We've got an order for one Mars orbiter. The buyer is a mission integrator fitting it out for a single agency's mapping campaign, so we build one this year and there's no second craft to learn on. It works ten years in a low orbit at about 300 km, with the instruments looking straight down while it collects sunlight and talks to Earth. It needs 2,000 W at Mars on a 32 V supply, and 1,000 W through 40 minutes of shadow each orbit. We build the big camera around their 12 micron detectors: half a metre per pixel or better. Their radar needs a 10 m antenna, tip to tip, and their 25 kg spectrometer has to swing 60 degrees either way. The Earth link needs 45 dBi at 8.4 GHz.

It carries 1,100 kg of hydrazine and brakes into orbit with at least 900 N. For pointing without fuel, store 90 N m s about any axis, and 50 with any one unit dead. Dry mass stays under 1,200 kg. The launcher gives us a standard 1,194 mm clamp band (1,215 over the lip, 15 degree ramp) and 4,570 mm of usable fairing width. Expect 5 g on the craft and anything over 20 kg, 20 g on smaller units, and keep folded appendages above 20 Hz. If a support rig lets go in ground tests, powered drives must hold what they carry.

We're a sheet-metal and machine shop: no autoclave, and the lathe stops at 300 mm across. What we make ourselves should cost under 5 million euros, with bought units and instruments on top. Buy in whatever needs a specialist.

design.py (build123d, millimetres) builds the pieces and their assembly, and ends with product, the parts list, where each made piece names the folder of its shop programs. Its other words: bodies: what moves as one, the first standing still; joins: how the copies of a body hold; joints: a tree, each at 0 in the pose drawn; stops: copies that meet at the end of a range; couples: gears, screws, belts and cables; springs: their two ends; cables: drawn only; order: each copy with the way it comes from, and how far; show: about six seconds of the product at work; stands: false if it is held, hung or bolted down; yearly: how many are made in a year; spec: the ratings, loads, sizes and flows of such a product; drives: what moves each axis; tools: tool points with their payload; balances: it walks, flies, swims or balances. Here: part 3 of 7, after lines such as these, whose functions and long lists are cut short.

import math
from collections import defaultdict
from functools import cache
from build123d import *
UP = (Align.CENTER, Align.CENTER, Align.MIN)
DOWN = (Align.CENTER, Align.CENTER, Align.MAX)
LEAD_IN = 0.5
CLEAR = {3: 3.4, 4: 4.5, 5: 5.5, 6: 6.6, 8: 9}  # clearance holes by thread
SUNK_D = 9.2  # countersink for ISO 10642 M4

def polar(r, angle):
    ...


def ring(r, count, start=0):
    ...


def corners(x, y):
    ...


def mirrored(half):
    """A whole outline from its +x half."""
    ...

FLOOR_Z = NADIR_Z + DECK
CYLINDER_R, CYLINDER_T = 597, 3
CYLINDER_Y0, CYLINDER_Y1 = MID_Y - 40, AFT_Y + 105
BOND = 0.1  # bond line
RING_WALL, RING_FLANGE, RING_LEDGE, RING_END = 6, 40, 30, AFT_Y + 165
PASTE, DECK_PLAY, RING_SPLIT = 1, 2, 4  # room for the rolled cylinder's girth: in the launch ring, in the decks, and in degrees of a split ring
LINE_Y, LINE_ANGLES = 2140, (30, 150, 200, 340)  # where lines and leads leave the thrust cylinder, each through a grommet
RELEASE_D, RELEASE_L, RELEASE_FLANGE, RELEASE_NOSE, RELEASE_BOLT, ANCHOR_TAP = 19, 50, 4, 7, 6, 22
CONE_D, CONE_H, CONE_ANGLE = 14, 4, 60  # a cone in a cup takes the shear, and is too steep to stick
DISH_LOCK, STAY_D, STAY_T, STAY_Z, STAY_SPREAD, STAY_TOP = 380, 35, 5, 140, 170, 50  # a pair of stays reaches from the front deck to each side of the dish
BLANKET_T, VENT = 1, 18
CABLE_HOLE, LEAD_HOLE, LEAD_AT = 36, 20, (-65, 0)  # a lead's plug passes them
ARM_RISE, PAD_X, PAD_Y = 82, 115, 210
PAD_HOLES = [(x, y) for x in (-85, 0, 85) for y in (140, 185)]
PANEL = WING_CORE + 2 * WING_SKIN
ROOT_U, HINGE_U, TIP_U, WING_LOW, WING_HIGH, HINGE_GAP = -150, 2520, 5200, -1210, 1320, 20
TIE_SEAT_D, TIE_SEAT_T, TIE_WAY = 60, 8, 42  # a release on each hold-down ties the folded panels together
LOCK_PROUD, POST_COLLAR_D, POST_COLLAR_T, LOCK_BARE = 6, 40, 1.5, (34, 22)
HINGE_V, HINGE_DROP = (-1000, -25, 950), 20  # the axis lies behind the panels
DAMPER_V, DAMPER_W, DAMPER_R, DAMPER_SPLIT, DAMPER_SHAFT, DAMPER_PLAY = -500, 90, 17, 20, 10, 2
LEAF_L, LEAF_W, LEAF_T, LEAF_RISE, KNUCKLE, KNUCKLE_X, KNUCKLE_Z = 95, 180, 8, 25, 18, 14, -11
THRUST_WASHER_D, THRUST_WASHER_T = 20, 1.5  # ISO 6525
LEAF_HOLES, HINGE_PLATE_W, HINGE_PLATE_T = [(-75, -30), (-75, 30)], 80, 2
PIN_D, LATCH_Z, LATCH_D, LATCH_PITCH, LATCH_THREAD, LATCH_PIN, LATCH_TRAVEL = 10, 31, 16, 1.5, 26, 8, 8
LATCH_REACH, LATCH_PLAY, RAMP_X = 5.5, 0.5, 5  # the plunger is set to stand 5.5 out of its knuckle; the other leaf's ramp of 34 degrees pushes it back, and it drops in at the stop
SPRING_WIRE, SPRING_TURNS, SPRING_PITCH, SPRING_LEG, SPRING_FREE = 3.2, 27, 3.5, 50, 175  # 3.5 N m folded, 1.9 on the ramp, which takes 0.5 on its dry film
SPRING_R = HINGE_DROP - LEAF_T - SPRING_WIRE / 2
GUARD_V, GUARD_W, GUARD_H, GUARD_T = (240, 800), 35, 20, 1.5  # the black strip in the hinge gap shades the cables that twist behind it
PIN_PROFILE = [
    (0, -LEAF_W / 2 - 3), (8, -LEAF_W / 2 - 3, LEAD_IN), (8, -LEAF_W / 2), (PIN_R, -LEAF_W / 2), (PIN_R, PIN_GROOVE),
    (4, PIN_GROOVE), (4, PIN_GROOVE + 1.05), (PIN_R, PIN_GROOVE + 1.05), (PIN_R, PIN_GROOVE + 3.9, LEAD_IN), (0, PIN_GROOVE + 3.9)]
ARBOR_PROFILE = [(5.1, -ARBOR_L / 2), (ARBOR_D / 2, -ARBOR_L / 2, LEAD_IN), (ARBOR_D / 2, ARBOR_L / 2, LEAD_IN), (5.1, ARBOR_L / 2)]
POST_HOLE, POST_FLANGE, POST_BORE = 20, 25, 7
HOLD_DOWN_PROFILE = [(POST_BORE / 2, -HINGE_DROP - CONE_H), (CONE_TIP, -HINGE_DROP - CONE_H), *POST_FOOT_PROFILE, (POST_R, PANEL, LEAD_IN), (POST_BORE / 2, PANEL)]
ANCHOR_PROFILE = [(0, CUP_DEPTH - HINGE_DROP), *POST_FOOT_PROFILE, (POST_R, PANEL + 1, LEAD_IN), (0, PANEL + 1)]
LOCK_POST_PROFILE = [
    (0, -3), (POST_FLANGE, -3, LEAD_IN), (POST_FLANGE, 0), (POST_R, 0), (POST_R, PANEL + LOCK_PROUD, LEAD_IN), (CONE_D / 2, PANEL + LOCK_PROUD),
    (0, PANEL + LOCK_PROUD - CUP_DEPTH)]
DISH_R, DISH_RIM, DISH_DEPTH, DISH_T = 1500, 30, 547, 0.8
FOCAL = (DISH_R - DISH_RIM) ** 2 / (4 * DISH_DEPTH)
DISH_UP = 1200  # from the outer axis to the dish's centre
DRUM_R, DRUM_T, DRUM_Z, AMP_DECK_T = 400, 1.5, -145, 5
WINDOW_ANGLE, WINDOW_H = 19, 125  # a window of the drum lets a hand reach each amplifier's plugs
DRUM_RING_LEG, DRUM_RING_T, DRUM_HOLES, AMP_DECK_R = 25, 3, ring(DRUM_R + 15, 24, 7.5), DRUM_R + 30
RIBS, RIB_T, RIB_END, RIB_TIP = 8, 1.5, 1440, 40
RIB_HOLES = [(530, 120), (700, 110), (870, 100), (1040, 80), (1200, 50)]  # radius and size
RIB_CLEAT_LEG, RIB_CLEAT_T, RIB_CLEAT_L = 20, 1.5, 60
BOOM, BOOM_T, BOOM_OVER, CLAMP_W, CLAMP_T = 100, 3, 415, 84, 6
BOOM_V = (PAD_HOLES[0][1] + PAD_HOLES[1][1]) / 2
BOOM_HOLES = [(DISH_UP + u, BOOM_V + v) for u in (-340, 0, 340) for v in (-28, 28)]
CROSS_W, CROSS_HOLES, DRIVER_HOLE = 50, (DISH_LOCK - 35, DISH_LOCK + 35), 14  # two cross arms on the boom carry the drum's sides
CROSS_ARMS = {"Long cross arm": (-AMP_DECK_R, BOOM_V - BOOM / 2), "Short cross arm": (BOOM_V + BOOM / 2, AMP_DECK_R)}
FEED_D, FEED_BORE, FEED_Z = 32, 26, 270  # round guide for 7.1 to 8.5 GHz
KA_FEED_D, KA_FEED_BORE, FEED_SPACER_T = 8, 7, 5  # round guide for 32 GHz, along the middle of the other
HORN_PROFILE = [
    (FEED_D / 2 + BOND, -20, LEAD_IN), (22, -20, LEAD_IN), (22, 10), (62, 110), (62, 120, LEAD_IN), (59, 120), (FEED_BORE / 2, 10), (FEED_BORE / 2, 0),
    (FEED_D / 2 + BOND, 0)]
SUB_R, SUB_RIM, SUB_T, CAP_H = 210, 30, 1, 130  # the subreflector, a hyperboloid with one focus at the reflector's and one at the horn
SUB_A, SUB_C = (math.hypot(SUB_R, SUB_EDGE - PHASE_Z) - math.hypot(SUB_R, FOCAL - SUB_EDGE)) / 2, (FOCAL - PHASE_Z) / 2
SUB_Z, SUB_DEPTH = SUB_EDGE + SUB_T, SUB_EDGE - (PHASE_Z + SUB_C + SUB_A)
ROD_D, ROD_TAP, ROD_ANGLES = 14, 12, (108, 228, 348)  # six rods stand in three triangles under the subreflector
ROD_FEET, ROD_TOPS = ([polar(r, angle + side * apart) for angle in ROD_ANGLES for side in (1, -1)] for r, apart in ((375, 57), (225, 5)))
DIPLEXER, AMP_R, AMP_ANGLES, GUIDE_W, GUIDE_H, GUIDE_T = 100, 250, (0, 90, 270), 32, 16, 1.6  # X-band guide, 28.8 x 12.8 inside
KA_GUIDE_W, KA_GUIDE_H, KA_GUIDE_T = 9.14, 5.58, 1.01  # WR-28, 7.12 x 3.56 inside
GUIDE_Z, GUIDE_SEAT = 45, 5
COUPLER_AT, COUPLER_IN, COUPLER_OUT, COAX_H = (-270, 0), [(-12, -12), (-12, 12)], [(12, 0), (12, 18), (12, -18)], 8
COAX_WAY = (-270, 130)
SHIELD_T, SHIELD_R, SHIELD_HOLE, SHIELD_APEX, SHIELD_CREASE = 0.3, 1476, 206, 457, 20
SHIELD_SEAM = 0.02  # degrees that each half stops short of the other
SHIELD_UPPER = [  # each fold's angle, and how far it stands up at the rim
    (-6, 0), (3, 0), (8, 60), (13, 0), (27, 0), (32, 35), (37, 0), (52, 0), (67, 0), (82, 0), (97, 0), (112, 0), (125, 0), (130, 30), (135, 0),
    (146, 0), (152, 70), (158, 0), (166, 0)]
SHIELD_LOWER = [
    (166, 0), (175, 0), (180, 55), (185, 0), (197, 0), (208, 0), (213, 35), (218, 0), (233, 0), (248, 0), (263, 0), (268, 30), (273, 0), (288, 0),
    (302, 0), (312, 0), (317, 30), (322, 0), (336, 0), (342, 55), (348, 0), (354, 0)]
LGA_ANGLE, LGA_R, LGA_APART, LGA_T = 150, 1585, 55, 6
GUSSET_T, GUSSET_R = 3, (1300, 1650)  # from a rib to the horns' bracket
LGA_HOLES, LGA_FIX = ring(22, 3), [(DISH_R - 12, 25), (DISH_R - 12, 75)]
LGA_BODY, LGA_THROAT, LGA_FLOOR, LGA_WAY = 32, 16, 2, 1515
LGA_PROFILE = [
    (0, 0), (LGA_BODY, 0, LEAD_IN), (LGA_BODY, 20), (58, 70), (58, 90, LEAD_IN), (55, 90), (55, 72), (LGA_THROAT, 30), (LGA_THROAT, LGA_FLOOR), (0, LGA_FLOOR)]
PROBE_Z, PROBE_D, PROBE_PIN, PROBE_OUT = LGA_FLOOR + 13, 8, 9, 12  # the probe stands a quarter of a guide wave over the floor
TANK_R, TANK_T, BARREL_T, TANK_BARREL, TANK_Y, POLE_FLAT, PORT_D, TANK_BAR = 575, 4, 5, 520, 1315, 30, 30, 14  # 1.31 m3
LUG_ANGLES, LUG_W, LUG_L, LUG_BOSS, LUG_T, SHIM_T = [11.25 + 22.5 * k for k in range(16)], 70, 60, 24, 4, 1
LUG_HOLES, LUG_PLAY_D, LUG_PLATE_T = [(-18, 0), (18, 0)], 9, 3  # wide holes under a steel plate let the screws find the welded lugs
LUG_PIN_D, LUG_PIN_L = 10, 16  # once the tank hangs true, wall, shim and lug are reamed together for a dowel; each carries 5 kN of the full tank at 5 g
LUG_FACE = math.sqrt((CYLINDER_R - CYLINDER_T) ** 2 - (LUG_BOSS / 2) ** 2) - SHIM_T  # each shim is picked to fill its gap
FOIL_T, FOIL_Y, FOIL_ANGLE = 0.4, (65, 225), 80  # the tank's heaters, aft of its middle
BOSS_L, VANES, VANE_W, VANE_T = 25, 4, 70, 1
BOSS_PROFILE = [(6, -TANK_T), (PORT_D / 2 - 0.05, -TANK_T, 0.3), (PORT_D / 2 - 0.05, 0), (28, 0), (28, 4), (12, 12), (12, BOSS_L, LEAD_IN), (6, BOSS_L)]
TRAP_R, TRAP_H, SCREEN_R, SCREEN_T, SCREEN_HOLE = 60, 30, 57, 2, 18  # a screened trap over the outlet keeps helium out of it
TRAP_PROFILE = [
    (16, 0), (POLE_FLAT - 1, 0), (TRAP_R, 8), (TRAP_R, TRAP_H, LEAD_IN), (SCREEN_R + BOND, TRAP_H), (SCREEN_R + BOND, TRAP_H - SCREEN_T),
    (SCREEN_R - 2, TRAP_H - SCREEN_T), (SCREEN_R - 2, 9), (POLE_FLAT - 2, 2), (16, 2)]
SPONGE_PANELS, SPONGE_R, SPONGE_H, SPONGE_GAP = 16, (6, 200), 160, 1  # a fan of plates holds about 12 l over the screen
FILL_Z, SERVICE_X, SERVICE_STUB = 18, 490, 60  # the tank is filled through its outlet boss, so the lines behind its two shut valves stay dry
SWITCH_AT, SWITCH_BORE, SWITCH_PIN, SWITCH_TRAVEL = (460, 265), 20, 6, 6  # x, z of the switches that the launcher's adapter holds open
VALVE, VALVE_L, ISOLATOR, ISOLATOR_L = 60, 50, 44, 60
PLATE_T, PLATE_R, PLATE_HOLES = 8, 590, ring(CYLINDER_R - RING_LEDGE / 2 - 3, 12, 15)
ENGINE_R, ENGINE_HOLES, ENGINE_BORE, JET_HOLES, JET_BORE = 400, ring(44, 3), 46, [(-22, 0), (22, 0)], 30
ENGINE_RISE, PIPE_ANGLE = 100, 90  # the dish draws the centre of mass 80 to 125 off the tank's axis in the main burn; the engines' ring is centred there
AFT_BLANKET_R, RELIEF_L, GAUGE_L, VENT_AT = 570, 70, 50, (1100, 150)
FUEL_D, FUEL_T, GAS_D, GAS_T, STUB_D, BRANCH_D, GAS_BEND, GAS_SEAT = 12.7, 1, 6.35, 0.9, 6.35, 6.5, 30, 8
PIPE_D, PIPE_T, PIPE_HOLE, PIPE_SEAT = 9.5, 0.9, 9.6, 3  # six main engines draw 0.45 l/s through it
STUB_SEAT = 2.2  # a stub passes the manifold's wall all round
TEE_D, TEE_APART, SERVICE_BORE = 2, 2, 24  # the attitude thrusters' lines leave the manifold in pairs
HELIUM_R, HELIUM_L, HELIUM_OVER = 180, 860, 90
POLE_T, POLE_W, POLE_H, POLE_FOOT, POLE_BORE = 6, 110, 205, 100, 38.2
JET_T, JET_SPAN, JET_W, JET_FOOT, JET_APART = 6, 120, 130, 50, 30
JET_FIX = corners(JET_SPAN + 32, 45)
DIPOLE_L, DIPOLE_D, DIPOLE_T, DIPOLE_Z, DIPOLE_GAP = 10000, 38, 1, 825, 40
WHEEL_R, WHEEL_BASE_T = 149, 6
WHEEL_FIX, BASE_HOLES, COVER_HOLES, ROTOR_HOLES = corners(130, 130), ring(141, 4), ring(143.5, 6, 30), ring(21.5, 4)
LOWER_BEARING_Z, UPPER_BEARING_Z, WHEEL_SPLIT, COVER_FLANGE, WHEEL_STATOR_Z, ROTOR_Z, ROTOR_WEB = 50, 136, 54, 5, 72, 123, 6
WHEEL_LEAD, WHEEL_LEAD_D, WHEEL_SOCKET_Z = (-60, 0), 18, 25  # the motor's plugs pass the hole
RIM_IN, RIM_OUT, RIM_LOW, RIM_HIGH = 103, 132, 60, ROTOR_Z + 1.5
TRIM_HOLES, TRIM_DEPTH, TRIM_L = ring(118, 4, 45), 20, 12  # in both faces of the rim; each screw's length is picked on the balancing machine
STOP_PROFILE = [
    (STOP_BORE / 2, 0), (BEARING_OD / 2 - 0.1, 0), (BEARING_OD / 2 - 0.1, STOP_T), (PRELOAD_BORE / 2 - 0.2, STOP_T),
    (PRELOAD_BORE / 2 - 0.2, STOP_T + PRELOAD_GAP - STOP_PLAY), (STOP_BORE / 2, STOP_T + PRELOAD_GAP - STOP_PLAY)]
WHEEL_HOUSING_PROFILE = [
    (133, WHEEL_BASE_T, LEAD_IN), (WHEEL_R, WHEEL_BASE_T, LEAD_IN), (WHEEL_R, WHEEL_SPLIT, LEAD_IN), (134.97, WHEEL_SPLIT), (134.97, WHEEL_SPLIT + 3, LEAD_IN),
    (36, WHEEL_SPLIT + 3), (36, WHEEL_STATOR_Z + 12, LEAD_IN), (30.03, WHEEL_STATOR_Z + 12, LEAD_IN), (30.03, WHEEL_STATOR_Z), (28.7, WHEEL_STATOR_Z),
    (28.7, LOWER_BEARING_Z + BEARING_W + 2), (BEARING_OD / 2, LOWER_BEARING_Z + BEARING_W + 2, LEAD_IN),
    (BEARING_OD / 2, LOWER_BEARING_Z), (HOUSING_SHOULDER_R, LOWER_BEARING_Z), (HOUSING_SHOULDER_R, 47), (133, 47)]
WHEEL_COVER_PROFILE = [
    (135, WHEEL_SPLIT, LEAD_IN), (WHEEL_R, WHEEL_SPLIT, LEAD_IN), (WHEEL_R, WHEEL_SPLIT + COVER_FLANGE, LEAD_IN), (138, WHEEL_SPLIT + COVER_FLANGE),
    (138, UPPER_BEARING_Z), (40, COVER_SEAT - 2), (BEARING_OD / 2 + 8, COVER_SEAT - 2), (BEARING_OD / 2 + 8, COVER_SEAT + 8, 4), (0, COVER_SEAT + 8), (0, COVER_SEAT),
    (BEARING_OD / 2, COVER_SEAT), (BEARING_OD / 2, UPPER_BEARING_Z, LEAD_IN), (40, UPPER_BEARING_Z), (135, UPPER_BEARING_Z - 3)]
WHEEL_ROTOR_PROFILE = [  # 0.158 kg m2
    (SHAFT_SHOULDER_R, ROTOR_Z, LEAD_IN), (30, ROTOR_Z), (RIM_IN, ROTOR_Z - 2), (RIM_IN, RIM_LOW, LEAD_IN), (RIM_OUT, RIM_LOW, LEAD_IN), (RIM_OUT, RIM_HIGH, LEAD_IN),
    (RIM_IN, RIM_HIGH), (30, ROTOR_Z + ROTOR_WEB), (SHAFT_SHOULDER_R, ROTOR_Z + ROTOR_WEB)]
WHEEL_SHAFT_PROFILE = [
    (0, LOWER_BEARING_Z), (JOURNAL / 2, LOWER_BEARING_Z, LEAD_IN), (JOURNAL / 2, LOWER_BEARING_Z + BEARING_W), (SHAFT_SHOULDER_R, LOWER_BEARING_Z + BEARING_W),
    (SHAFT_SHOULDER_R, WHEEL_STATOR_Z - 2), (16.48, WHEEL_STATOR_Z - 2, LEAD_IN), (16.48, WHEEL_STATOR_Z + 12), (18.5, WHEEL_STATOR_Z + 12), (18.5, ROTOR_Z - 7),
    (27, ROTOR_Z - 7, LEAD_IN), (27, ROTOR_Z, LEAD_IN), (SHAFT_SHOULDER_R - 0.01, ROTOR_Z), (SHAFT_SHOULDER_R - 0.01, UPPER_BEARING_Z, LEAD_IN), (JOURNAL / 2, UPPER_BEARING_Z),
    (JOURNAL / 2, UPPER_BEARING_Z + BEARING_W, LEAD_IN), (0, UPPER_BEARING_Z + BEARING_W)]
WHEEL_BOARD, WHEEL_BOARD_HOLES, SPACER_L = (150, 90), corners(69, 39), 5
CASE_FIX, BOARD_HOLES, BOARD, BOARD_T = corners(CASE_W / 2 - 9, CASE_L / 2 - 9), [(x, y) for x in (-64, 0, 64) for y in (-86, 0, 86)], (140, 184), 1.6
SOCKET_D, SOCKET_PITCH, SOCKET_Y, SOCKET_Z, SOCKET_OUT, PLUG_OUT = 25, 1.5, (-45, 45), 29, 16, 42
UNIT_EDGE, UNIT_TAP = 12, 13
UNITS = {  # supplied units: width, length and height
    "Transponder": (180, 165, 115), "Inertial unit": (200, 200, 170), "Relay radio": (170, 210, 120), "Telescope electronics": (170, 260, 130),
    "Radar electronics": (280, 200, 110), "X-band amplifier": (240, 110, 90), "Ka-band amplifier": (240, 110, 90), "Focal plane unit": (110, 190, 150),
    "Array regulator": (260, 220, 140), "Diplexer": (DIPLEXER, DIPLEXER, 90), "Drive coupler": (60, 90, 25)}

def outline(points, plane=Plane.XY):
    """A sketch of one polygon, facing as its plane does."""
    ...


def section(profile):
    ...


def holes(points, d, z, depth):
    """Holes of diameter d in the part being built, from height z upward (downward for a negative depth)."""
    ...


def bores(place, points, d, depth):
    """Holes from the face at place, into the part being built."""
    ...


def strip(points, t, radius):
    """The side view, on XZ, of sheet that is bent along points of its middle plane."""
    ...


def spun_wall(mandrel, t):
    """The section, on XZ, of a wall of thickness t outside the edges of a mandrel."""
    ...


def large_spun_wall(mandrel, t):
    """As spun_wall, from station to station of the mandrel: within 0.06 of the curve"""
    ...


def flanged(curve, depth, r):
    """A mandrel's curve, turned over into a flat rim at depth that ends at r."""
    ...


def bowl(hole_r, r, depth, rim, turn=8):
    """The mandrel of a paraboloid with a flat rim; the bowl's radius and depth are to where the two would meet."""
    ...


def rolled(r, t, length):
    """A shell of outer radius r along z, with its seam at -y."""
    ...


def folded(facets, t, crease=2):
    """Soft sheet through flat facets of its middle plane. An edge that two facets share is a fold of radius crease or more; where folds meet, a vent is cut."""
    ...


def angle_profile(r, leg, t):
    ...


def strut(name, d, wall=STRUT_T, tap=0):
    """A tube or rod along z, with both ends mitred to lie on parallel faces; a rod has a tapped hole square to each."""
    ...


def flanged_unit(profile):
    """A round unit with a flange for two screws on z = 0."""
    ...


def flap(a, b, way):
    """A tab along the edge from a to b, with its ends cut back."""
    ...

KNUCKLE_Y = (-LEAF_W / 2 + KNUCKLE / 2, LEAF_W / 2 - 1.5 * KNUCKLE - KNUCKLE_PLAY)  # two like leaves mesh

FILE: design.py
@cache
def make_hinge_leaf():
    back, front, heel = HINGE_DROP - LEAF_T, HINGE_DROP + LEAF_RISE, -KNUCKLE_X - 1
    with BuildPart() as leaf:
        extrude(outline([(-LEAF_L, back), (heel, back), (heel, front), (-HINGE_GAP, front), (-HINGE_GAP, HINGE_DROP), (-LEAF_L, HINGE_DROP)], Plane.XZ), LEAF_W / 2, both=True)
        with Locations(*((heel, y, KNUCKLE_Z) for y in KNUCKLE_Y)):
            Box(KNUCKLE_X - heel, KNUCKLE, front - KNUCKLE_Z, align=(Align.MIN, Align.CENTER, Align.MIN))
        with Locations((heel, 0, front)):  # the stop, which meets the other leaf's
            Box(-heel, 16, 16, align=(Align.MIN, Align.CENTER, Align.MAX))
        side = Pos(0, -LEAF_W / 2, 0) * Rot(90, 0, 0)
        bores(side, [(0, 0)], PIN_D, LEAF_W)
        bores(side, [(0, LATCH_Z)], LATCH_D, KNUCKLE)
        catch = KNUCKLE_Y[1] + KNUCKLE / 2
        bores(Pos(0, catch, 0) * Rot(-90, 0, 0), [(0, -LATCH_Z)], LATCH_PIN + LATCH_PLAY, KNUCKLE)
        ramp = outline([(RAMP_X, catch), (KNUCKLE_X, catch), (KNUCKLE_X, catch - LATCH_REACH - LEAD_IN)], Plane.XY.offset(HINGE_DROP))
        extrude(ramp, LEAF_RISE, mode=Mode.SUBTRACT)
        holes(LEAF_HOLES, 5, back, LEAF_T)
    return leaf.part


@cache
def make_hinge_plate():
    with BuildPart() as plate:
        with BuildSketch():
            with Locations((-(LEAF_L + HINGE_GAP) / 2, 0)):
                RectangleRounded(LEAF_L - HINGE_GAP, HINGE_PLATE_W, 10)
        extrude(amount=HINGE_PLATE_T)
        holes(LEAF_HOLES, CLEAR[5], 0, HINGE_PLATE_T)
    return plate.part


def damper_half(length):
    """A foot like a hinge leaf's, with a barrel on the hinge line from its -y end."""
    with BuildPart() as half:
        with Locations((-KNUCKLE_X - 1, 0, HINGE_DROP)):
            Box(LEAF_L - KNUCKLE_X - 1, DAMPER_W, LEAF_T, align=(Align.MAX, Align.CENTER, Align.MAX))
        with BuildSketch(Plane.XZ.offset(DAMPER_W / 2)):
            Circle(DAMPER_R)
            Polygon((0, 0), (0, HINGE_DROP), (-2 * DAMPER_R, HINGE_DROP), (-DAMPER_R, 0), align=None)
        extrude(amount=-length)
        holes(LEAF_HOLES, 5, HINGE_DROP, -LEAF_T)
    return half.part


@cache
def make_damper_case():
    with BuildPart() as case:
        add(damper_half(DAMPER_W / 2 + DAMPER_SPLIT))
        bores(Pos(0, DAMPER_SPLIT, 0) * Rot(-90, 0, 0), [(0, 0)], DAMPER_SHAFT + 0.1, DAMPER_SPLIT)
    return case.part


@cache
def make_damper_arm():
    with BuildPart() as arm:
        add(damper_half(DAMPER_W / 2 - DAMPER_SPLIT - DAMPER_PLAY))
        with Locations(Pos(0, -DAMPER_PLAY, 0) * Rot(90, 0, 0)):
            Cylinder(DAMPER_SHAFT / 2, DAMPER_SPLIT + DAMPER_PLAY, align=UP)
    return arm.part


@cache
def make_hinge_pin():
    with BuildPart() as pin:
        revolve(section(PIN_PROFILE), Axis.Z)
    return pin.part


@cache
def make_spring_arbor():
    with BuildPart() as arbor:
        revolve(section(ARBOR_PROFILE), Axis.Z)
    return arbor.part


@cache
def make_hinge_spring():
    height = SPRING_TURNS * SPRING_PITCH
    with BuildPart() as spring:
        with BuildLine() as wire:
            first, *_, last = (Helix(SPRING_PITCH, SPRING_PITCH, SPRING_R, center=(0, 0, k * SPRING_PITCH - height / 2)) for k in range(SPRING_TURNS))
            leg = Line(first @ 0 - (0, SPRING_LEG, 0), first @ 0)
            Line(last @ 1, last @ 1 + (0, SPRING_LEG, 0))
        with BuildSketch(Plane(leg @ 0, z_dir=leg % 0)):
            Circle(SPRING_WIRE / 2)
        sweep(path=wire.wire(), is_frenet=True)
    return spring.part


@cache
def make_hold_down():
    with BuildPart() as post:
        revolve(section(HOLD_DOWN_PROFILE), Axis.Z)
    return post.part


@cache
def make_launch_anchor():
    """The cup and the thread for a launch bolt."""
    with BuildPart() as post:
        revolve(section(ANCHOR_PROFILE), Axis.Z)
        holes([(0, 0)], RELEASE_BOLT, -HINGE_DROP, ANCHOR_TAP)
    return post.part


@cache
def make_lock_post():
    """As the anchor, with its cup on the cells' side."""
    with BuildPart() as post:
        revolve(section(LOCK_POST_PROFILE), Axis.Z)
        holes([(0, 0)], RELEASE_BOLT, PANEL + LOCK_PROUD, -ANCHOR_TAP)
    return post.part


@cache
def make_post_collar():
    with BuildPart() as collar:
        Cylinder(POST_COLLAR_D / 2, POST_COLLAR_T, align=UP)
        Hole(POST_HOLE / 2 + BOND)
    return collar.part


@cache
def make_release_seat():
    with BuildPart() as seat:
        Cylinder(TIE_SEAT_D / 2, TIE_SEAT_T, align=UP)
        Hole(CONE_D / 2 + LEAD_IN)
        holes(JET_HOLES, 5, 0, TIE_SEAT_T)
    return seat.part


@cache
def make_cable_guard():
    with BuildPart() as guard:
        extrude(outline([(0, 0), (GUARD_W, 0), (GUARD_W, GUARD_T), (GUARD_T, GUARD_T), (GUARD_T, GUARD_H), (0, GUARD_H)]), (GUARD_V[1] - GUARD_V[0]) / 2, both=True)
    return guard.part


@cache
def make_thrust_washer():
    with BuildPart() as washer:
        Cylinder(THRUST_WASHER_D / 2, THRUST_WASHER_T, align=UP)
        Hole(PIN_D / 2)
    return washer.part


@cache
def make_pin_clip():
    with BuildPart() as clip:
        with BuildSketch():
            Circle(8)
            Circle(4, mode=Mode.SUBTRACT)
            Rectangle(10, 6.8, align=(Align.MIN, Align.CENTER), mode=Mode.SUBTRACT)
        extrude(amount=1)
    return clip.part


@cache
def make_latch_body():
    with BuildPart() as body:
        Cylinder(LATCH_D / 2, LATCH_THREAD, align=DOWN)
        with BuildSketch():
            RegularPolygon(9.5, 6, major_radius=False)
        extrude(amount=8)
        Hole(LATCH_PIN / 2 + 0.03)
    return body.part


@cache
def make_latch_plunger():
    with BuildPart() as plunger:
        tip = -LATCH_THREAD - LATCH_TRAVEL
        revolve(section([(0, tip), (LATCH_PIN / 2, tip, LEAD_IN), (LATCH_PIN / 2, 8.3), (9.5, 8.3), (9.5, 19), (15.5, 25), (15.5, 37.3, 6), (0, 37.3)]), Axis.Z)
    return plunger.part


@cache
def make_sun_sensor():
    with BuildPart() as sensor:
        revolve(section([(0, 0), (20, 0), (20, 2), (13, 2), (13, 14, 1), (8, 14), (5, 10), (0, 10)]), Axis.Z)
    return sensor.part

# ================================================================ Dish


def dish_back(r):
    """Height of the reflector's back at radius r."""
    return r**2 / (4 * FOCAL) - DISH_T * math.hypot(1, r / (2 * FOCAL))


def reflector_mandrel():
    return bowl(FEED_D / 2 + 1, DISH_R - DISH_RIM, DISH_DEPTH, DISH_RIM)


ROD_LINES = [(Vector(*foot, DRUM_Z), Vector(*top, SUB_Z - SUB_T)) for foot, top in zip(ROD_FEET, ROD_TOPS)]
LGA_PLACE = Rot(0, 0, LGA_ANGLE) * Pos(0, 0, DISH_DEPTH - DISH_T)
LGA_RIM_HOLES = [tuple((LGA_PLACE * Pos(x, y)).position)[:2] for x, y in LGA_FIX]


@cache
def make_reflector():
    with BuildPart() as reflector:
        revolve(large_spun_wall(reflector_mandrel(), DISH_T), Axis.Z)
        for foot, top in ROD_LINES:
            bores(Plane(foot + (top - foot) * 0.2, z_dir=top - foot).location, [(0, 0)], ROD_D + 2, 100)
        holes(LGA_RIM_HOLES, CLEAR[4], DISH_DEPTH, -2 * DISH_T)
    return reflector.part


DRUM_H = round(dish_back(DRUM_R - DRUM_T) - BOND - DRUM_Z, 1)
WINDOWS = [(angle + 180) % 360 for angle in AMP_ANGLES]  # from the seam


@cache
def make_dish_drum():
    with BuildPart() as drum:
        add(rolled(DRUM_R, DRUM_T, DRUM_H))
        for angle in WINDOWS:
            with BuildSketch(Plane.XZ.rotated((0, 0, angle - 90 - WINDOW_ANGLE / 2))):
                with Locations((DRUM_R, WINDOW_H / 2)):
                    Rectangle(4 * DRUM_T, WINDOW_H)
            revolve(axis=Axis.Z, revolution_arc=WINDOW_ANGLE, mode=Mode.SUBTRACT)
    return drum.part


def drum_ring_profile():
    return angle_profile(DRUM_R + BOND, DRUM_RING_LEG, DRUM_RING_T)


@cache
def make_drum_ring():
    with BuildPart() as drum_ring:
        revolve(section(drum_ring_profile()), Axis.Z, revolution_arc=360 - RING_SPLIT)
        holes(DRUM_HOLES, CLEAR[5], 0, DRUM_RING_T)
    return drum_ring.part


@cache
def make_rib_cleat():
    with BuildPart() as cleat:
        extrude(outline(angle_profile(0, RIB_CLEAT_LEG, RIB_CLEAT_T)), RIB_CLEAT_L / 2, both=True)
    return cleat.part


@cache
def make_dish_rib():
    back = lambda r: (r, dish_back(r) - BOND)
    edge = lambda r: DRUM_Z + (back(RIB_END)[1] - RIB_TIP - DRUM_Z) * ((r - DRUM_R) / (RIB_END - DRUM_R)) ** 1.4
    with BuildPart() as rib:
        with BuildSketch():
            with BuildLine():
                first, middle, last = (Vector(back(r)) for r in (DRUM_R, (RIB_END + DRUM_R) / 2, RIB_END))
                Bezier(first, middle * 2 - (first + last) / 2, last)  # the reflector's parabola
                Line(back(RIB_END), (RIB_END, edge(RIB_END)))
                ThreePointArc(*((r, edge(r)) for r in (RIB_END, (RIB_END + DRUM_R) / 2, DRUM_R)))
                Line((DRUM_R, DRUM_Z), back(DRUM_R))
            make_face()
            for r, d in RIB_HOLES:
                with Locations((r, (back(r)[1] + edge(r)) / 2)):
                    Circle(d / 2, mode=Mode.SUBTRACT)
            with Locations((DRUM_R, DRUM_Z)):  # room for the drum's ring
                Circle(DRUM_RING_LEG + 2, mode=Mode.SUBTRACT)
        extrude(amount=RIB_T)
    return rib.part


@cache
def make_horn_gusset():
    top, (start, end) = DISH_DEPTH - DISH_T - LGA_T, GUSSET_R
    with BuildPart() as gusset:
        extrude(outline([
            (start, dish_back(start) - 3), (RIB_END, dish_back(RIB_END) - 3), (DISH_R - DISH_RIM + 6, top), (end, top), (end, top - 12),
            (RIB_END, dish_back(RIB_END) - RIB_TIP), (start, dish_back(start) - 55)]), GUSSET_T)
    return gusset.part


def unit_holes(name):
    w, l, _ = UNITS[name]
    return corners(w / 2 - UNIT_EDGE, l / 2 - UNIT_EDGE)


AMP_PLACES = [Rot(0, 0, angle) * Pos(AMP_R, 0, 0) for angle in AMP_ANGLES]
AMP_HOLES = [tuple((at * Pos(x, y)).position)[:2] for at in AMP_PLACES for x, y in unit_holes("X-band amplifier")]
DECK_HOLES = AMP_HOLES + unit_holes("Diplexer") + [(COUPLER_AT[0] + x, COUPLER_AT[1] + y) for x, y in unit_holes("Drive coupler")]
DISH_LEAD = (-85, -330)
CROSS_FIX = [(DISH_UP, side * v) for side in (1, -1) for v in CROSS_HOLES]


@cache
def make_amplifier_deck():
    with BuildPart() as deck:
        Cylinder(AMP_DECK_R, AMP_DECK_T, align=DOWN)
        holes(DECK_HOLES + ROD_FEET, CLEAR[5], 0, -AMP_DECK_T)
        holes([(-v, u - DISH_UP) for u, v in BOOM_HOLES + CROSS_FIX] + DRUM_HOLES, 5, 0, -AMP_DECK_T)
        holes([DISH_LEAD], CABLE_HOLE, 0, -AMP_DECK_T)
        holes([polar(260, angle) for angle in (45, 315)], 110, 0, -AMP_DECK_T)
        holes([COAX_WAY, (COAX_WAY[0], -COAX_WAY[1])], 90, 0, -AMP_DECK_T)
    return deck.part


@cache
def make_dish_boom():
    """In the frame of the root arm that carries it."""
    with BuildPart() as boom:
        with BuildSketch(Plane.YZ.offset(-PAD_X)):
            with Locations((BOOM_V, ARM_RISE + BOOM / 2)):
                RectangleRounded(BOOM, BOOM, 2 * BOOM_T)
                RectangleRounded(BOOM - 2 * BOOM_T, BOOM - 2 * BOOM_T, BOOM_T, mode=Mode.SUBTRACT)
        extrude(amount=PAD_X + DISH_UP + BOOM_OVER)
        holes(PAD_HOLES, CLEAR[6], ARM_RISE, BOOM_T)
        holes(PAD_HOLES, DRIVER_HOLE, ARM_RISE + BOOM, -BOOM_T)
        holes(BOOM_HOLES, CLEAR[5], ARM_RISE + BOOM, -BOOM_T)
        holes(BOOM_HOLES, DRIVER_HOLE, ARM_RISE, BOOM_T)
    return boom.part


def cross_arm(name):
    """Along y from the dish's middle, with its back on z = 0."""
    start, end = CROSS_ARMS[name]
    side = math.copysign(1, start)
    with BuildPart() as arm:
        with BuildSketch(Plane.XZ.offset(-end)):
            with Locations((0, BOOM / 2)):
                RectangleRounded(CROSS_W, BOOM, 2 * BOOM_T)
                RectangleRounded(CROSS_W - 2 * BOOM_T, BOOM - 2 * BOOM_T, BOOM_T, mode=Mode.SUBTRACT)
        extrude(amount=end - start)
        holes([(0, side * v) for v in CROSS_HOLES], CLEAR[5], BOOM, -BOOM_T)
        holes([(0, side * v) for v in CROSS_HOLES], DRIVER_HOLE, 0, BOOM_T)
        holes([(0, side * DISH_LOCK)], POST_HOLE, 0, BOOM_T)
    return arm.part


@cache
def make_long_cross_arm():
    return cross_arm("Long cross arm")


@cache
def make_short_cross_arm():
    return cross_arm("Short cross arm")


@cache
def make_boom_clamp():
    """It lies in the boom, and spreads the pull of its screws over the wall."""
    with BuildPart() as clamp:
        with BuildSketch():
            with Locations((0, BOOM_V)):
                RectangleRounded(2 * PAD_X, CLAMP_W, 5)
        extrude(amount=CLAMP_T)
        holes(PAD_HOLES, CLEAR[6], 0, CLAMP_T)
    return clamp.part


FEED_L = FEED_Z - DRUM_Z - UNITS["Diplexer"][2] + 15
GUIDE_L = AMP_R - UNITS["X-band amplifier"][0] / 2 - DIPLEXER / 2 + 2 * GUIDE_SEAT


@cache
def make_feed_tube():
    with BuildPart() as tube:
        Cylinder(FEED_D / 2, FEED_L, align=DOWN)
        Hole(FEED_BORE / 2)
    return tube.part


KA_FEED_L = FEED_L + 10 + GUIDE_SEAT


@cache
def make_ka_feed_tube():
    with BuildPart() as tube:
        Cylinder(KA_FEED_D / 2, KA_FEED_L, align=DOWN)
        Hole(KA_FEED_BORE / 2)
    return tube.part


@cache
def make_feed_spacer():
    with BuildPart() as spacer:
        Cylinder(FEED_BORE / 2 - 0.05, FEED_SPACER_T, align=DOWN)
        Hole(KA_FEED_D / 2 + 0.05)
    return spacer.part


@cache
def make_feed_horn():
    with BuildPart() as horn:
        revolve(section(HORN_PROFILE), Axis.Z)
    return horn.part


def waveguide(w, h, t):
    with BuildPart() as guide:
        with BuildSketch():
            Rectangle(w, h)
            Rectangle(w - 2 * t, h - 2 * t, mode=Mode.SUBTRACT)
        extrude(amount=GUIDE_L)
    return guide.part


@cache
def make_waveguide():
    return waveguide(GUIDE_W, GUIDE_H, GUIDE_T)


@cache
def make_ka_waveguide():
    return waveguide(KA_GUIDE_W, KA_GUIDE_H, KA_GUIDE_T)


def subreflector_mandrel():
    rise = lambda r: SUB_A * (math.sqrt(1 + r**2 / (SUB_C**2 - SUB_A**2)) - 1)
    return flanged(Edge.make_spline([(r, rise(r)) for r in (3 + k * (SUB_R - 4) / 8 for k in range(9))]), SUB_DEPTH, SUB_R + SUB_RIM)


def nose_mandrel():
    return bowl(3, SUB_R, CAP_H, SUB_RIM, 4)


@cache
def make_subreflector():
    with BuildPart() as subreflector:
        revolve(spun_wall(subreflector_mandrel(), SUB_T), Axis.Z)
        holes(ROD_TOPS, CLEAR[5], SUB_DEPTH, -2 * SUB_T)
    return subreflector.part


@cache
def make_nose_cap():
    with BuildPart() as cap:
        revolve(spun_wall(nose_mandrel(), SUB_T), Axis.Z)
        holes([(x, -y) for x, y in ROD_TOPS], CLEAR[5], CAP_H, -2 * SUB_T)
    return cap.part


@cache
def make_subreflector_rod():
    return strut("Subreflector rod", ROD_D, 0, ROD_TAP)


def sunshield(folds):
    """Flat gores about one apex, with z = 0 on the reflector's rim; those that lie on the rim have a flap."""
    apex = Vector(0, 0, SHIELD_APEX)
    seams = {0: SHIELD_SEAM, len(folds) - 1: -SHIELD_SEAM}
    rim = [Vector(*polar(SHIELD_R, angle + seams.get(k, 0)), SHIELD_T / 2 + lift) for k, (angle, lift) in enumerate(folds)]
    hub = [apex + (p - apex) * (SHIELD_HOLE / SHIELD_R) for p in rim]
    gores = [[hub[k], rim[k], rim[k + 1], hub[k + 1]] for k in range(len(folds) - 1)]
    flaps = [flap(rim[k], rim[k + 1], (*polar(DISH_R - SHIELD_R, (a + b) / 2), 0)) for k, ((a, up), (b, next_up)) in enumerate(zip(folds, folds[1:])) if not up + next_up]
    return folded(gores + flaps, SHIELD_T, SHIELD_CREASE)


@cache
def make_upper_sunshield():
    return sunshield(SHIELD_UPPER)


@cache
def make_lower_sunshield():
    return sunshield(SHIELD_LOWER)


@cache
def make_horn_bracket():
    with BuildPart() as bracket:
        with BuildSketch():
            with Locations((LGA_R - 20, 0)):
                RectangleRounded(190, 4 * LGA_APART, 30)
            Circle(DISH_R - DISH_RIM + 6, mode=Mode.SUBTRACT)
        extrude(amount=-LGA_T)
        holes(LGA_FIX, 4, 0, -LGA_T)
        holes([(LGA_R + x, y + side * LGA_APART) for x, y in LGA_HOLES for side in (1, -1)], CLEAR[4], 0, -LGA_T)
        holes([(LGA_WAY, LGA_APART)], 10, 0, -LGA_T)
    return bracket.part


PROBE_SEAT = Pos(-LGA_BODY, 0, PROBE_Z) * Rot(0, -90, 0)


@cache
def make_low_gain_horn():
    with BuildPart() as horn:
        revolve(section(LGA_PROFILE), Axis.Z)
        holes(LGA_HOLES, 4, 0, 9)
        bores(PROBE_SEAT, [(0, 0)], PROBE_D, LGA_BODY - LGA_THROAT + 1)
    return horn.part


@cache
def make_horn_probe():
    wall = LGA_BODY - LGA_THROAT
    with BuildPart() as probe:
        revolve(section([
            (0, -wall - PROBE_PIN), (0.65, -wall - PROBE_PIN), (0.65, -wall), (PROBE_D / 2, -wall, LEAD_IN), (PROBE_D / 2, 0), (5, 0), (5, 4), (3.2, 4),
            (3.2, PROBE_OUT), (0, PROBE_OUT)]), Axis.Z)
    return probe.part


# ================================================================ Propulsion

DOME_H = math.sqrt((TANK_R - TANK_T) ** 2 - POLE_FLAT**2)  # inside, from the flat at the pole
POLE_Y = TANK_BARREL / 2 + DOME_H + TANK_T  # from the tank's middle
VALVE_Y = POLE_Y + BOSS_L + VALVE_L / 2
PLATE_Y = CYLINDER_Y1 + 10
STUB_L = PLATE_Y + PLATE_T - TANK_Y - VALVE_Y - FUEL_D / 2 + STUB_SEAT
HELIUM_Y, HELIUM_Z = TANK_Y - VALVE_Y, FLOOR_Z + POLE_H


def dome_mandrel():
    return [Edge.make_line((PORT_D / 2, 0), (POLE_FLAT, 0)), Edge.make_tangent_arc((TANK_R - TANK_T, DOME_H), (0, -1), (POLE_FLAT, 0)).reversed()]


@cache
def make_tank_dome():
    with BuildPart() as dome:
        revolve(large_spun_wall(dome_mandrel(), TANK_T), Axis.Z)
    return dome.part


@cache
def make_tank_barrel():
    return rolled(TANK_R, BARREL_T, TANK_BARREL)


@cache
def make_tank_vane():
    """Surface tension leads the fuel along it to the outlet; it lies in the dome's section."""
    r = TANK_R - TANK_T - 2 * BOND
    with BuildPart() as vane:
        with BuildSketch():
            with Locations((0, DOME_H)):
                Circle(r)
                Circle(r - VANE_W, mode=Mode.SUBTRACT)
            with Locations((TRAP_R + LEAD_IN, DOME_H)):
                Rectangle(r, r, align=(Align.MIN, Align.MAX), mode=Mode.INTERSECT)
        extrude(amount=VANE_T)
    return vane.part


@cache
def make_barrel_vane():
    """It joins a vane of one dome to that of the other."""
    with BuildPart() as vane:
        Box(VANE_W, TANK_BARREL - LEAD_IN, VANE_T, align=(Align.MAX, Align.CENTER, Align.MIN))
    return vane.part


@cache
def make_sponge_panel():
    """Its notch sits on the trap, just clear of the dome; the narrowing gaps between the panels draw fuel inward and drive bubbles out."""
    with BuildPart() as panel:
        with BuildSketch():
            add(outline([(SPONGE_R[0], 0), (SPONGE_R[1], 0), (SPONGE_R[1], SPONGE_H - 50), (SPONGE_R[0], SPONGE_H)]))
            with Locations((0, DOME_H)):
                Circle(TANK_R - TANK_T - SPONGE_GAP, mode=Mode.INTERSECT)
            Rectangle(2 * TRAP_R, 2 * TRAP_H, mode=Mode.SUBTRACT)
        extrude(amount=VANE_T)
    return panel.part


@cache
def make_tank_trap():
    with BuildPart() as trap:
        revolve(section(TRAP_PROFILE), Axis.Z)
    return trap.part


@cache
def make_trap_screen():
    with BuildPart() as screen:
        Cylinder(SCREEN_R, SCREEN_T, align=DOWN)
        holes([(0, 0), *ring(21, 6), *ring(42, 12)], SCREEN_HOLE, 0, -SCREEN_T)
    return screen.part


@cache
def make_tank_boss():
    with BuildPart() as boss:
        revolve(section(BOSS_PROFILE), Axis.Z)
    return boss.part


@cache
def make_outlet_boss():
    with BuildPart() as boss:
        revolve(section(BOSS_PROFILE), Axis.Z)
        bores(Pos(0, -BOSS_L, FILL_Z) * Rot(90, 0, 0), [(0, 0)], BRANCH_D, BOSS_L)  # for the fill line
    return boss.part


@cache
def make_tank_lug():
    """About the tank's axis; it stands at +x."""
    with BuildPart() as lug:
        with BuildSketch():
            Circle(TANK_R + LUG_T)
            Rectangle(CYLINDER_R, LUG_W, align=(Align.MIN, Align.CENTER), mode=Mode.INTERSECT)
            Rectangle(LUG_FACE, LUG_BOSS, align=(Align.MIN, Align.CENTER))
            Circle(TANK_R, mode=Mode.SUBTRACT)
        extrude(amount=LUG_L / 2, both=True)
        fillet([e for e in lug.edges().filter_by(Axis.Z) if abs(e.center().Y) < LUG_BOSS and TANK_R < e.center().X < TANK_R + LUG_T], 9)
        bores(Pos(LUG_FACE, 0, 0) * Rot(0, 90, 0), LUG_HOLES, 6, 13)
        bores(Pos(CYLINDER_R, 0, 0) * Rot(0, 90, 0), [(0, 0)], LUG_PIN_D, LUG_PIN_L + 1)
    return lug.part


def lug_strip(t):
    with BuildPart() as plate:
        Box(LUG_L, LUG_BOSS, t, align=UP)
        holes(LUG_HOLES, CLEAR[6], 0, t)
    return plate.part


@cache
def make_lug_shim():
    with BuildPart() as shim:
        add(lug_strip(SHIM_T))
        holes([(0, 0)], LUG_PIN_D, 0, SHIM_T)
    return shim.part


@cache
def make_lug_dowel():
    with BuildPart() as dowel:
        r = (LUG_PIN_D + 0.01) / 2  # m6
        revolve(section([(0, 0), (r, 0, 1), (r, LUG_PIN_L, 1), (0, LUG_PIN_L)]), Axis.Z)
    return dowel.part


@cache
def make_lug_plate():
    return lug_strip(LUG_PLATE_T)


@cache
def make_tank_heater():
    with BuildPart() as heater:
        with BuildSketch(Plane.XZ.rotated((0, 0, -FOIL_ANGLE / 2))):
            with Locations((TANK_R + FOIL_T / 2, -sum(FOIL_Y) / 2)):
                Rectangle(FOIL_T, FOIL_Y[1] - FOIL_Y[0])
        revolve(axis=Axis.Z, revolution_arc=FOIL_ANGLE)
    return heater.part


ENGINE_ANGLES, MANIFOLD_ARC = [15 + 30 * k for k in range(12)], 180  # each half of the manifold is fitted to its six stubs; two butt welds then close the ring
ENGINE_CENTRE = Pos(0, -ENGINE_RISE, 0)
ENGINE_SEATS = [ENGINE_CENTRE * Rot(0, 0, angle) * Pos(ENGINE_R, 0, PLATE_T) for angle in ENGINE_ANGLES]
SERVICE_SEAT = Pos(SERVICE_X, 0, PLATE_T) * Rot(0, 0, 90)
SWITCH_SEATS = {side: Pos(side * SWITCH_AT[0], -SWITCH_AT[1], PLATE_T) * Rot(0, 0, side * 60) for side in (1, -1)}
SWITCH_OUT = RING_END - PLATE_Y - PLATE_T  # to the plane where the craft parts from the launcher


@cache
def make_engine_plate():
    with BuildPart() as plate:
        Cylinder(PLATE_R, PLATE_T, align=UP)
        holes(PLATE_HOLES, CLEAR[6], 0, PLATE_T)
        for at in ENGINE_SEATS:
            bores(at, [(0, 0)], ENGINE_BORE, PLATE_T)
            bores(at, ENGINE_HOLES, 5, PLATE_T)
        for at, d in ((SERVICE_SEAT, SERVICE_BORE), *((at, SWITCH_BORE) for at in SWITCH_SEATS.values())):
            bores(at, [(0, 0)], d, PLATE_T)
            bores(at, JET_HOLES, 5, PLATE_T)
        top = ENGINE_CENTRE * Pos(0, 0, PLATE_T)
        bores(top, [(0, 0)], 200, PLATE_T)
        bores(top, ring(235, 6), 190, PLATE_T)
        bores(top, [polar(530, angle) for angle in range(30, 151, 30)], 150, PLATE_T)
    return plate.part


@cache
def make_aft_blanket():
    with BuildPart() as blanket:
        with Locations((0, 0, PLATE_T)):
            Cylinder(AFT_BLANKET_R, BLANKET_T, align=UP)
        for at, d in (*((at, 108) for at in ENGINE_SEATS), *((at, 66) for at in (SERVICE_SEAT, *SWITCH_SEATS.values()))):
            bores(at * Pos(0, 0, BLANKET_T), [(0, 0)], d, BLANKET_T)
    return blanket.part


def manifold_half(start):
    """It runs from +x; in the ring it begins at the angle start."""
    own = lambda angles: [turn for turn in ((angle - start) % 360 for angle in angles) if turn < MANIFOLD_ARC]
    with BuildPart() as manifold:
        with BuildSketch(Plane.XZ):
            with Locations((ENGINE_R, 0)):
                Circle(FUEL_D / 2)
                Circle(FUEL_D / 2 - FUEL_T, mode=Mode.SUBTRACT)
        revolve(axis=Axis.Z, revolution_arc=MANIFOLD_ARC)
        holes([polar(ENGINE_R, angle) for angle in own(ENGINE_ANGLES)], BRANCH_D, 0, FUEL_D)
        for angle in own([PIPE_ANGLE]):
            bores(Rot(0, 0, angle) * Pos(ENGINE_R - FUEL_D, 0, 0) * Rot(0, -90, 0), [(0, 0)], PIPE_HOLE, FUEL_D)
        for angle in own(side * TEE_APART - line for line in LINE_ANGLES for side in (1, -1)):
            bores(Rot(0, 0, angle) * Pos(ENGINE_R + FUEL_D, 0, 0) * Rot(0, 90, 0), [(0, 0)], TEE_D, FUEL_D)
    return manifold.part


@cache
def make_fuel_manifold():
    return manifold_half(0)


@cache
def make_upper_fuel_manifold():
    return manifold_half(MANIFOLD_ARC)


PIPE_L = ENGINE_R - ENGINE_RISE - FUEL_D / 2 + PIPE_SEAT - VALVE / 2 - ISOLATOR_L


@cache
def make_fuel_pipe():
    with BuildPart() as pipe:
        Cylinder(PIPE_D / 2, PIPE_L, align=UP)
        Hole(PIPE_D / 2 - PIPE_T)
    return pipe.part


def pipe_foil(d, plane):
    """The section of a heater that is bonded along one side of a pipe."""
    with BuildSketch(plane) as foil:
        Circle(d / 2 + FOIL_T)
        Circle(d / 2 + 0.03, mode=Mode.SUBTRACT)
        Rectangle(0.6 * d, d, align=(Align.CENTER, Align.MAX), mode=Mode.INTERSECT)
    return foil.sketch


@cache
def make_manifold_heater():
    with BuildPart() as heater:
        revolve(pipe_foil(FUEL_D, Plane((ENGINE_R, 0, 0), (1, 0, 0), (0, -1, 0))), Axis.Z, revolution_arc=358)
    return heater.part


@cache
def make_pipe_heater():
    with BuildPart() as heater:
        extrude(pipe_foil(PIPE_D, Plane.XY.offset(10)), PIPE_L - 25)
    return heater.part


HELIUM_END = HELIUM_L / 2 + 40
GAS_PATH = [(HELIUM_END - GAS_SEAT, HELIUM_Z), (HELIUM_END + HELIUM_OVER, HELIUM_Z), (HELIUM_END + HELIUM_OVER, 0), (VALVE / 2, 0)]
FILL_PATH = [(BOSS_PROFILE[0][0] + 1, TANK_Y + POLE_Y + FILL_Z), (SERVICE_X, TANK_Y + POLE_Y + FILL_Z), (SERVICE_X, PLATE_Y + PLATE_T - SERVICE_STUB)]


def bent_line(points):
    with BuildPart() as line:
        with BuildLine() as path:
            FilletPolyline(*points, radius=GAS_BEND)
        with BuildSketch(Plane((*points[0], 0), z_dir=(1, 0, 0))):
            Circle(GAS_D / 2)
            Circle(GAS_D / 2 - GAS_T, mode=Mode.SUBTRACT)
        sweep(path=path.line)
    return line.part


@cache
def make_helium_line():
    return bent_line(GAS_PATH)


@cache
def make_fill_line():
    return bent_line(FILL_PATH)


@cache
def make_helium_tank():
    straight = HELIUM_L / 2 - HELIUM_R
    with BuildPart() as tank:
        for r, mode in ((HELIUM_R, Mode.ADD), (HELIUM_R - 12, Mode.SUBTRACT)):
            with BuildSketch(Plane.XZ):
                SlotCenterToCenter(2 * straight, 2 * r, rotation=90)
                split(bisect_by=Plane.YZ)
            revolve(axis=Axis.Z, mode=mode)
        with Locations((0, 0, HELIUM_L / 2 - 6), Rot(180, 0, 0) * Pos(0, 0, HELIUM_L / 2 - 6)):
            Cylinder(DIPOLE_D / 2, HELIUM_END - HELIUM_L / 2 + 6, align=UP)
        holes([(0, 0)], GAS_D - 2 * GAS_T, 0, HELIUM_END)
        holes([(0, 0)], GAS_D + 0.05, HELIUM_END, -GAS_SEAT)
    return tank.part


def valve(bore):
    """It stands on a tank boss at z = 0, and has its other port at +x."""
    with BuildPart() as body:
        Box(VALVE, VALVE, VALVE_L, align=UP)
        chamfer(body.edges().filter_by(Axis.Z), 8)
        with Locations(Pos(-VALVE / 2, 0, VALVE_L / 2) * Rot(0, -90, 0)):
            Cylinder(20, 70, align=UP)
        holes([(0, 0)], 12, 0, VALVE_L / 2 + 4)
        bores(Pos(VALVE / 2, 0, VALVE_L / 2) * Rot(0, 90, 0), [(0, 0)], bore, VALVE / 2)
    return body.part


@cache
def make_latch_valve():
    return valve(PIPE_D - 2 * PIPE_T)


ISOLATOR_END = Pos(0, -ISOLATOR / 2 - ISOLATOR_L, ISOLATOR_L / 2) * Rot(90, 0, 0)


@cache
def make_isolation_valve():
    """In line along z, with its coils at -y."""
    with BuildPart() as body:
        Box(ISOLATOR, ISOLATOR, ISOLATOR_L, align=UP)
        with Locations(ISOLATOR_END):
            Cylinder(18, ISOLATOR_L, align=DOWN)
        holes([(0, 0)], PIPE_D - 2 * PIPE_T, 0, ISOLATOR_L)
    return body.part


@cache
def make_separation_switch():
    with BuildPart() as switch:
        add(flanged_unit([(0, -RELEASE_L), (RELEASE_D / 2, -RELEASE_L, 2), (RELEASE_D / 2, SWITCH_OUT - 4, 2), (0, SWITCH_OUT - 4)]))
        holes([(0, 0)], SWITCH_PIN + 0.06, RELEASE_FLANGE, SWITCH_OUT)
    return switch.part


@cache
def make_switch_plunger():
    with BuildPart() as plunger:
        low, tip = RELEASE_FLANGE + SWITCH_TRAVEL, SWITCH_OUT + SWITCH_TRAVEL
        revolve(section([(0, low), (SWITCH_PIN / 2, low), (SWITCH_PIN / 2, tip, 1), (0, tip)]), Axis.Z)
    return plunger.part


RELIEF_PORT, GAUGE_PORT = Pos(0, 0, VALVE_L), Pos(0, VALVE / 2, VALVE_L / 2) * Rot(-90, 0, 0)


@cache
def make_regulator():
    with BuildPart() as body:
        add(valve(GAS_D - 2 * GAS_T))
        for port in (RELIEF_PORT, GAUGE_PORT):  # both on the tank's side of the seats
            bores(port, [(0, 0)], 6, VALVE / 2)
    return body.part


def fitting(d, length):
    """A shut unit that is welded over a port."""
    with BuildPart() as body:
        revolve(section([(3, 0), (8, 0), (8, 10), (d / 2, 14), (d / 2, length - 10, 2), (5, length - 10), (5, length), (0, length), (0, 12), (3, 12)]), Axis.Z)
    return body.part


@cache
def make_relief_valve():
    return fitting(32, RELIEF_L)


@cache
def make_pressure_sensor():
    return fitting(22, GAUGE_L)


@cache
def make_service_valve():
    """The tank is filled and drained here; it is shut, and has its cap on."""
    with BuildPart() as body:
        revolve(section([
            (1.5, -SERVICE_STUB), (STUB_D / 2, -SERVICE_STUB), (STUB_D / 2, -25), (11, -25, 2), (11, 0), (29, 0), (29, 4), (7, 4), (7, 20), (10, 20, 1), (10, 38, 1), (0, 38),
            (0, -10), (1.5, -10)]), Axis.Z)
        holes(JET_HOLES, CLEAR[5], 0, 4)
    return body.part


def thruster(flange_r, fix, valve_r, valve_l, stub, chamber_r, exit_r, length):
    """Valve behind the flange; stand-off, catalyst bed, throat and nozzle toward +z."""
    bed, throat = 0.25 * length, 0.6 * length
    with BuildPart() as engine:
        revolve(section([
            (1.5, -stub), (STUB_D / 2, -stub), (STUB_D / 2, -valve_l), (valve_r, -valve_l, 2), (valve_r, 0), (flange_r, 0), (flange_r, 4), (0.45 * chamber_r, 4),
            (0.45 * chamber_r, bed), (chamber_r, bed, 2), (chamber_r, throat - chamber_r), (0.2 * chamber_r + 1, throat), (0.7 * exit_r, (throat + length) / 2),
            (exit_r, length), (exit_r - 1, length), (0.7 * exit_r - 1, (throat + length) / 2), (max(0.2 * chamber_r - 1, 1), throat), (chamber_r - 2, throat - chamber_r - 1),
            (chamber_r - 2, bed + 3), (1.5, bed + 3)]), Axis.Z)
        holes(fix, CLEAR[5], 0, 4)
    return engine.part


@cache
def make_main_thruster():
    return thruster(52, ENGINE_HOLES, 22, 75, STUB_L, 26, 36, 150)


@cache
def make_trim_thruster():
    return thruster(52, ENGINE_HOLES, 17, 65, STUB_L, 16, 18, 110)


@cache
def make_attitude_thruster():
    return thruster(29, JET_HOLES, 14, 45, 55, 10, 8, 85)


JET_SEATS = [Pos(0, side * JET_APART, JET_T / 2) * Rot(0, 0, 90 - side * 90) * Pos(JET_SPAN / 2, 0, JET_SPAN / 2) * Rot(0, 45, 0) * Pos(-12, 0, JET_T / 2) * Rot(0, 0, 90) for side in (1, -1)]

@cache
def make_thruster_bracket():
    foot, z = JET_SPAN + JET_FOOT, JET_T / 2
    with BuildPart() as bracket:
        extrude(strip([(-foot, z), (-JET_SPAN, z), (0, JET_SPAN + z), (JET_SPAN, z), (foot, z)], JET_T, 1.5 * JET_T), JET_W / 2, both=True)
        for seat in JET_SEATS:
            bores(seat, [(0, 0)], JET_BORE, JET_T)
            bores(seat, JET_HOLES, 5, JET_T)
        holes(JET_FIX, 5, 0, JET_T)
    return bracket.part


@cache
def make_thruster_blanket():
    """It closes a side of the bracket round the valves; its edges are bound with tape."""
    with BuildPart() as blanket:
        extrude(outline(mirrored([(JET_SPAN + 4, 2), (8, JET_SPAN - 2)])), BLANKET_T)
    return blanket.part


# ================================================================ Reaction wheels


@cache
def make_wheel_base():
    with BuildPart() as base:
        with BuildSketch():
            RectangleRounded(2 * WHEEL_R, 2 * WHEEL_R, 20)
        extrude(amount=WHEEL_BASE_T)
        holes(WHEEL_FIX, CLEAR[5], 0, WHEEL_BASE_T)
        holes(WHEEL_BOARD_HOLES, 3, 0, WHEEL_BASE_T)
        with Locations(*(Pos(x, y) * Rot(180, 0, 0) for x, y in BASE_HOLES)):
            CounterSinkHole(CLEAR[4] / 2, SUNK_D / 2, WHEEL_BASE_T, 90)
    return base.part


WHEEL_SOCKET = Rot(0, 0, 20) * Pos(WHEEL_R, 0, WHEEL_SOCKET_Z) * Rot(0, 90, 0)


@cache
def make_wheel_housing():
    with BuildPart() as housing:
        revolve(section(WHEEL_HOUSING_PROFILE), Axis.Z)
        holes(BASE_HOLES, 4, WHEEL_BASE_T, 9)
        holes(COVER_HOLES, 4, WHEEL_SPLIT, -10)
        holes([WHEEL_LEAD], WHEEL_LEAD_D, WHEEL_SPLIT + 3, -10)
        bores(WHEEL_SOCKET, [(0, 0)], SOCKET_D, 20)
    return housing.part


@cache
def make_wheel_cover():
    with BuildPart() as cover:
        revolve(section(WHEEL_COVER_PROFILE), Axis.Z)
        holes(COVER_HOLES, CLEAR[4], WHEEL_SPLIT, COVER_FLANGE)
    return cover.part


@cache
def make_wheel_rotor():
    with BuildPart() as rotor:
        revolve(section(WHEEL_ROTOR_PROFILE), Axis.Z)
        holes(ROTOR_HOLES, CLEAR[4], ROTOR_Z, ROTOR_WEB)
        holes(TRIM_HOLES, 8, RIM_LOW, TRIM_DEPTH)
        holes(TRIM_HOLES, 8, RIM_HIGH, -TRIM_DEPTH)
    return rotor.part


@cache
def make_balance_screw():
    with BuildPart() as screw:
        revolve(section([(0, -TRIM_L), (4, -TRIM_L, 0.6), (4, 0), (0, 0)]), Axis.Z)
        with BuildSketch():
            RegularPolygon(2, 6, major_radius=False)
        extrude(amount=-4.7, mode=Mode.SUBTRACT)
    return screw.part


@cache
def make_bearing_stop():
    with BuildPart() as stop:
        revolve(section(STOP_PROFILE), Axis.Z)
    return stop.part


@cache
def make_wheel_shaft():
    with BuildPart() as shaft:
        revolve(section(WHEEL_SHAFT_PROFILE), Axis.Z)
        holes(ROTOR_HOLES, 4, ROTOR_Z, -7)
    return shaft.part


def bare_board(size, fixing):
    with BuildPart() as board:
        Box(*size, BOARD_T, align=UP)
        holes(fixing, 3.2, 0, BOARD_T)
    return board.part
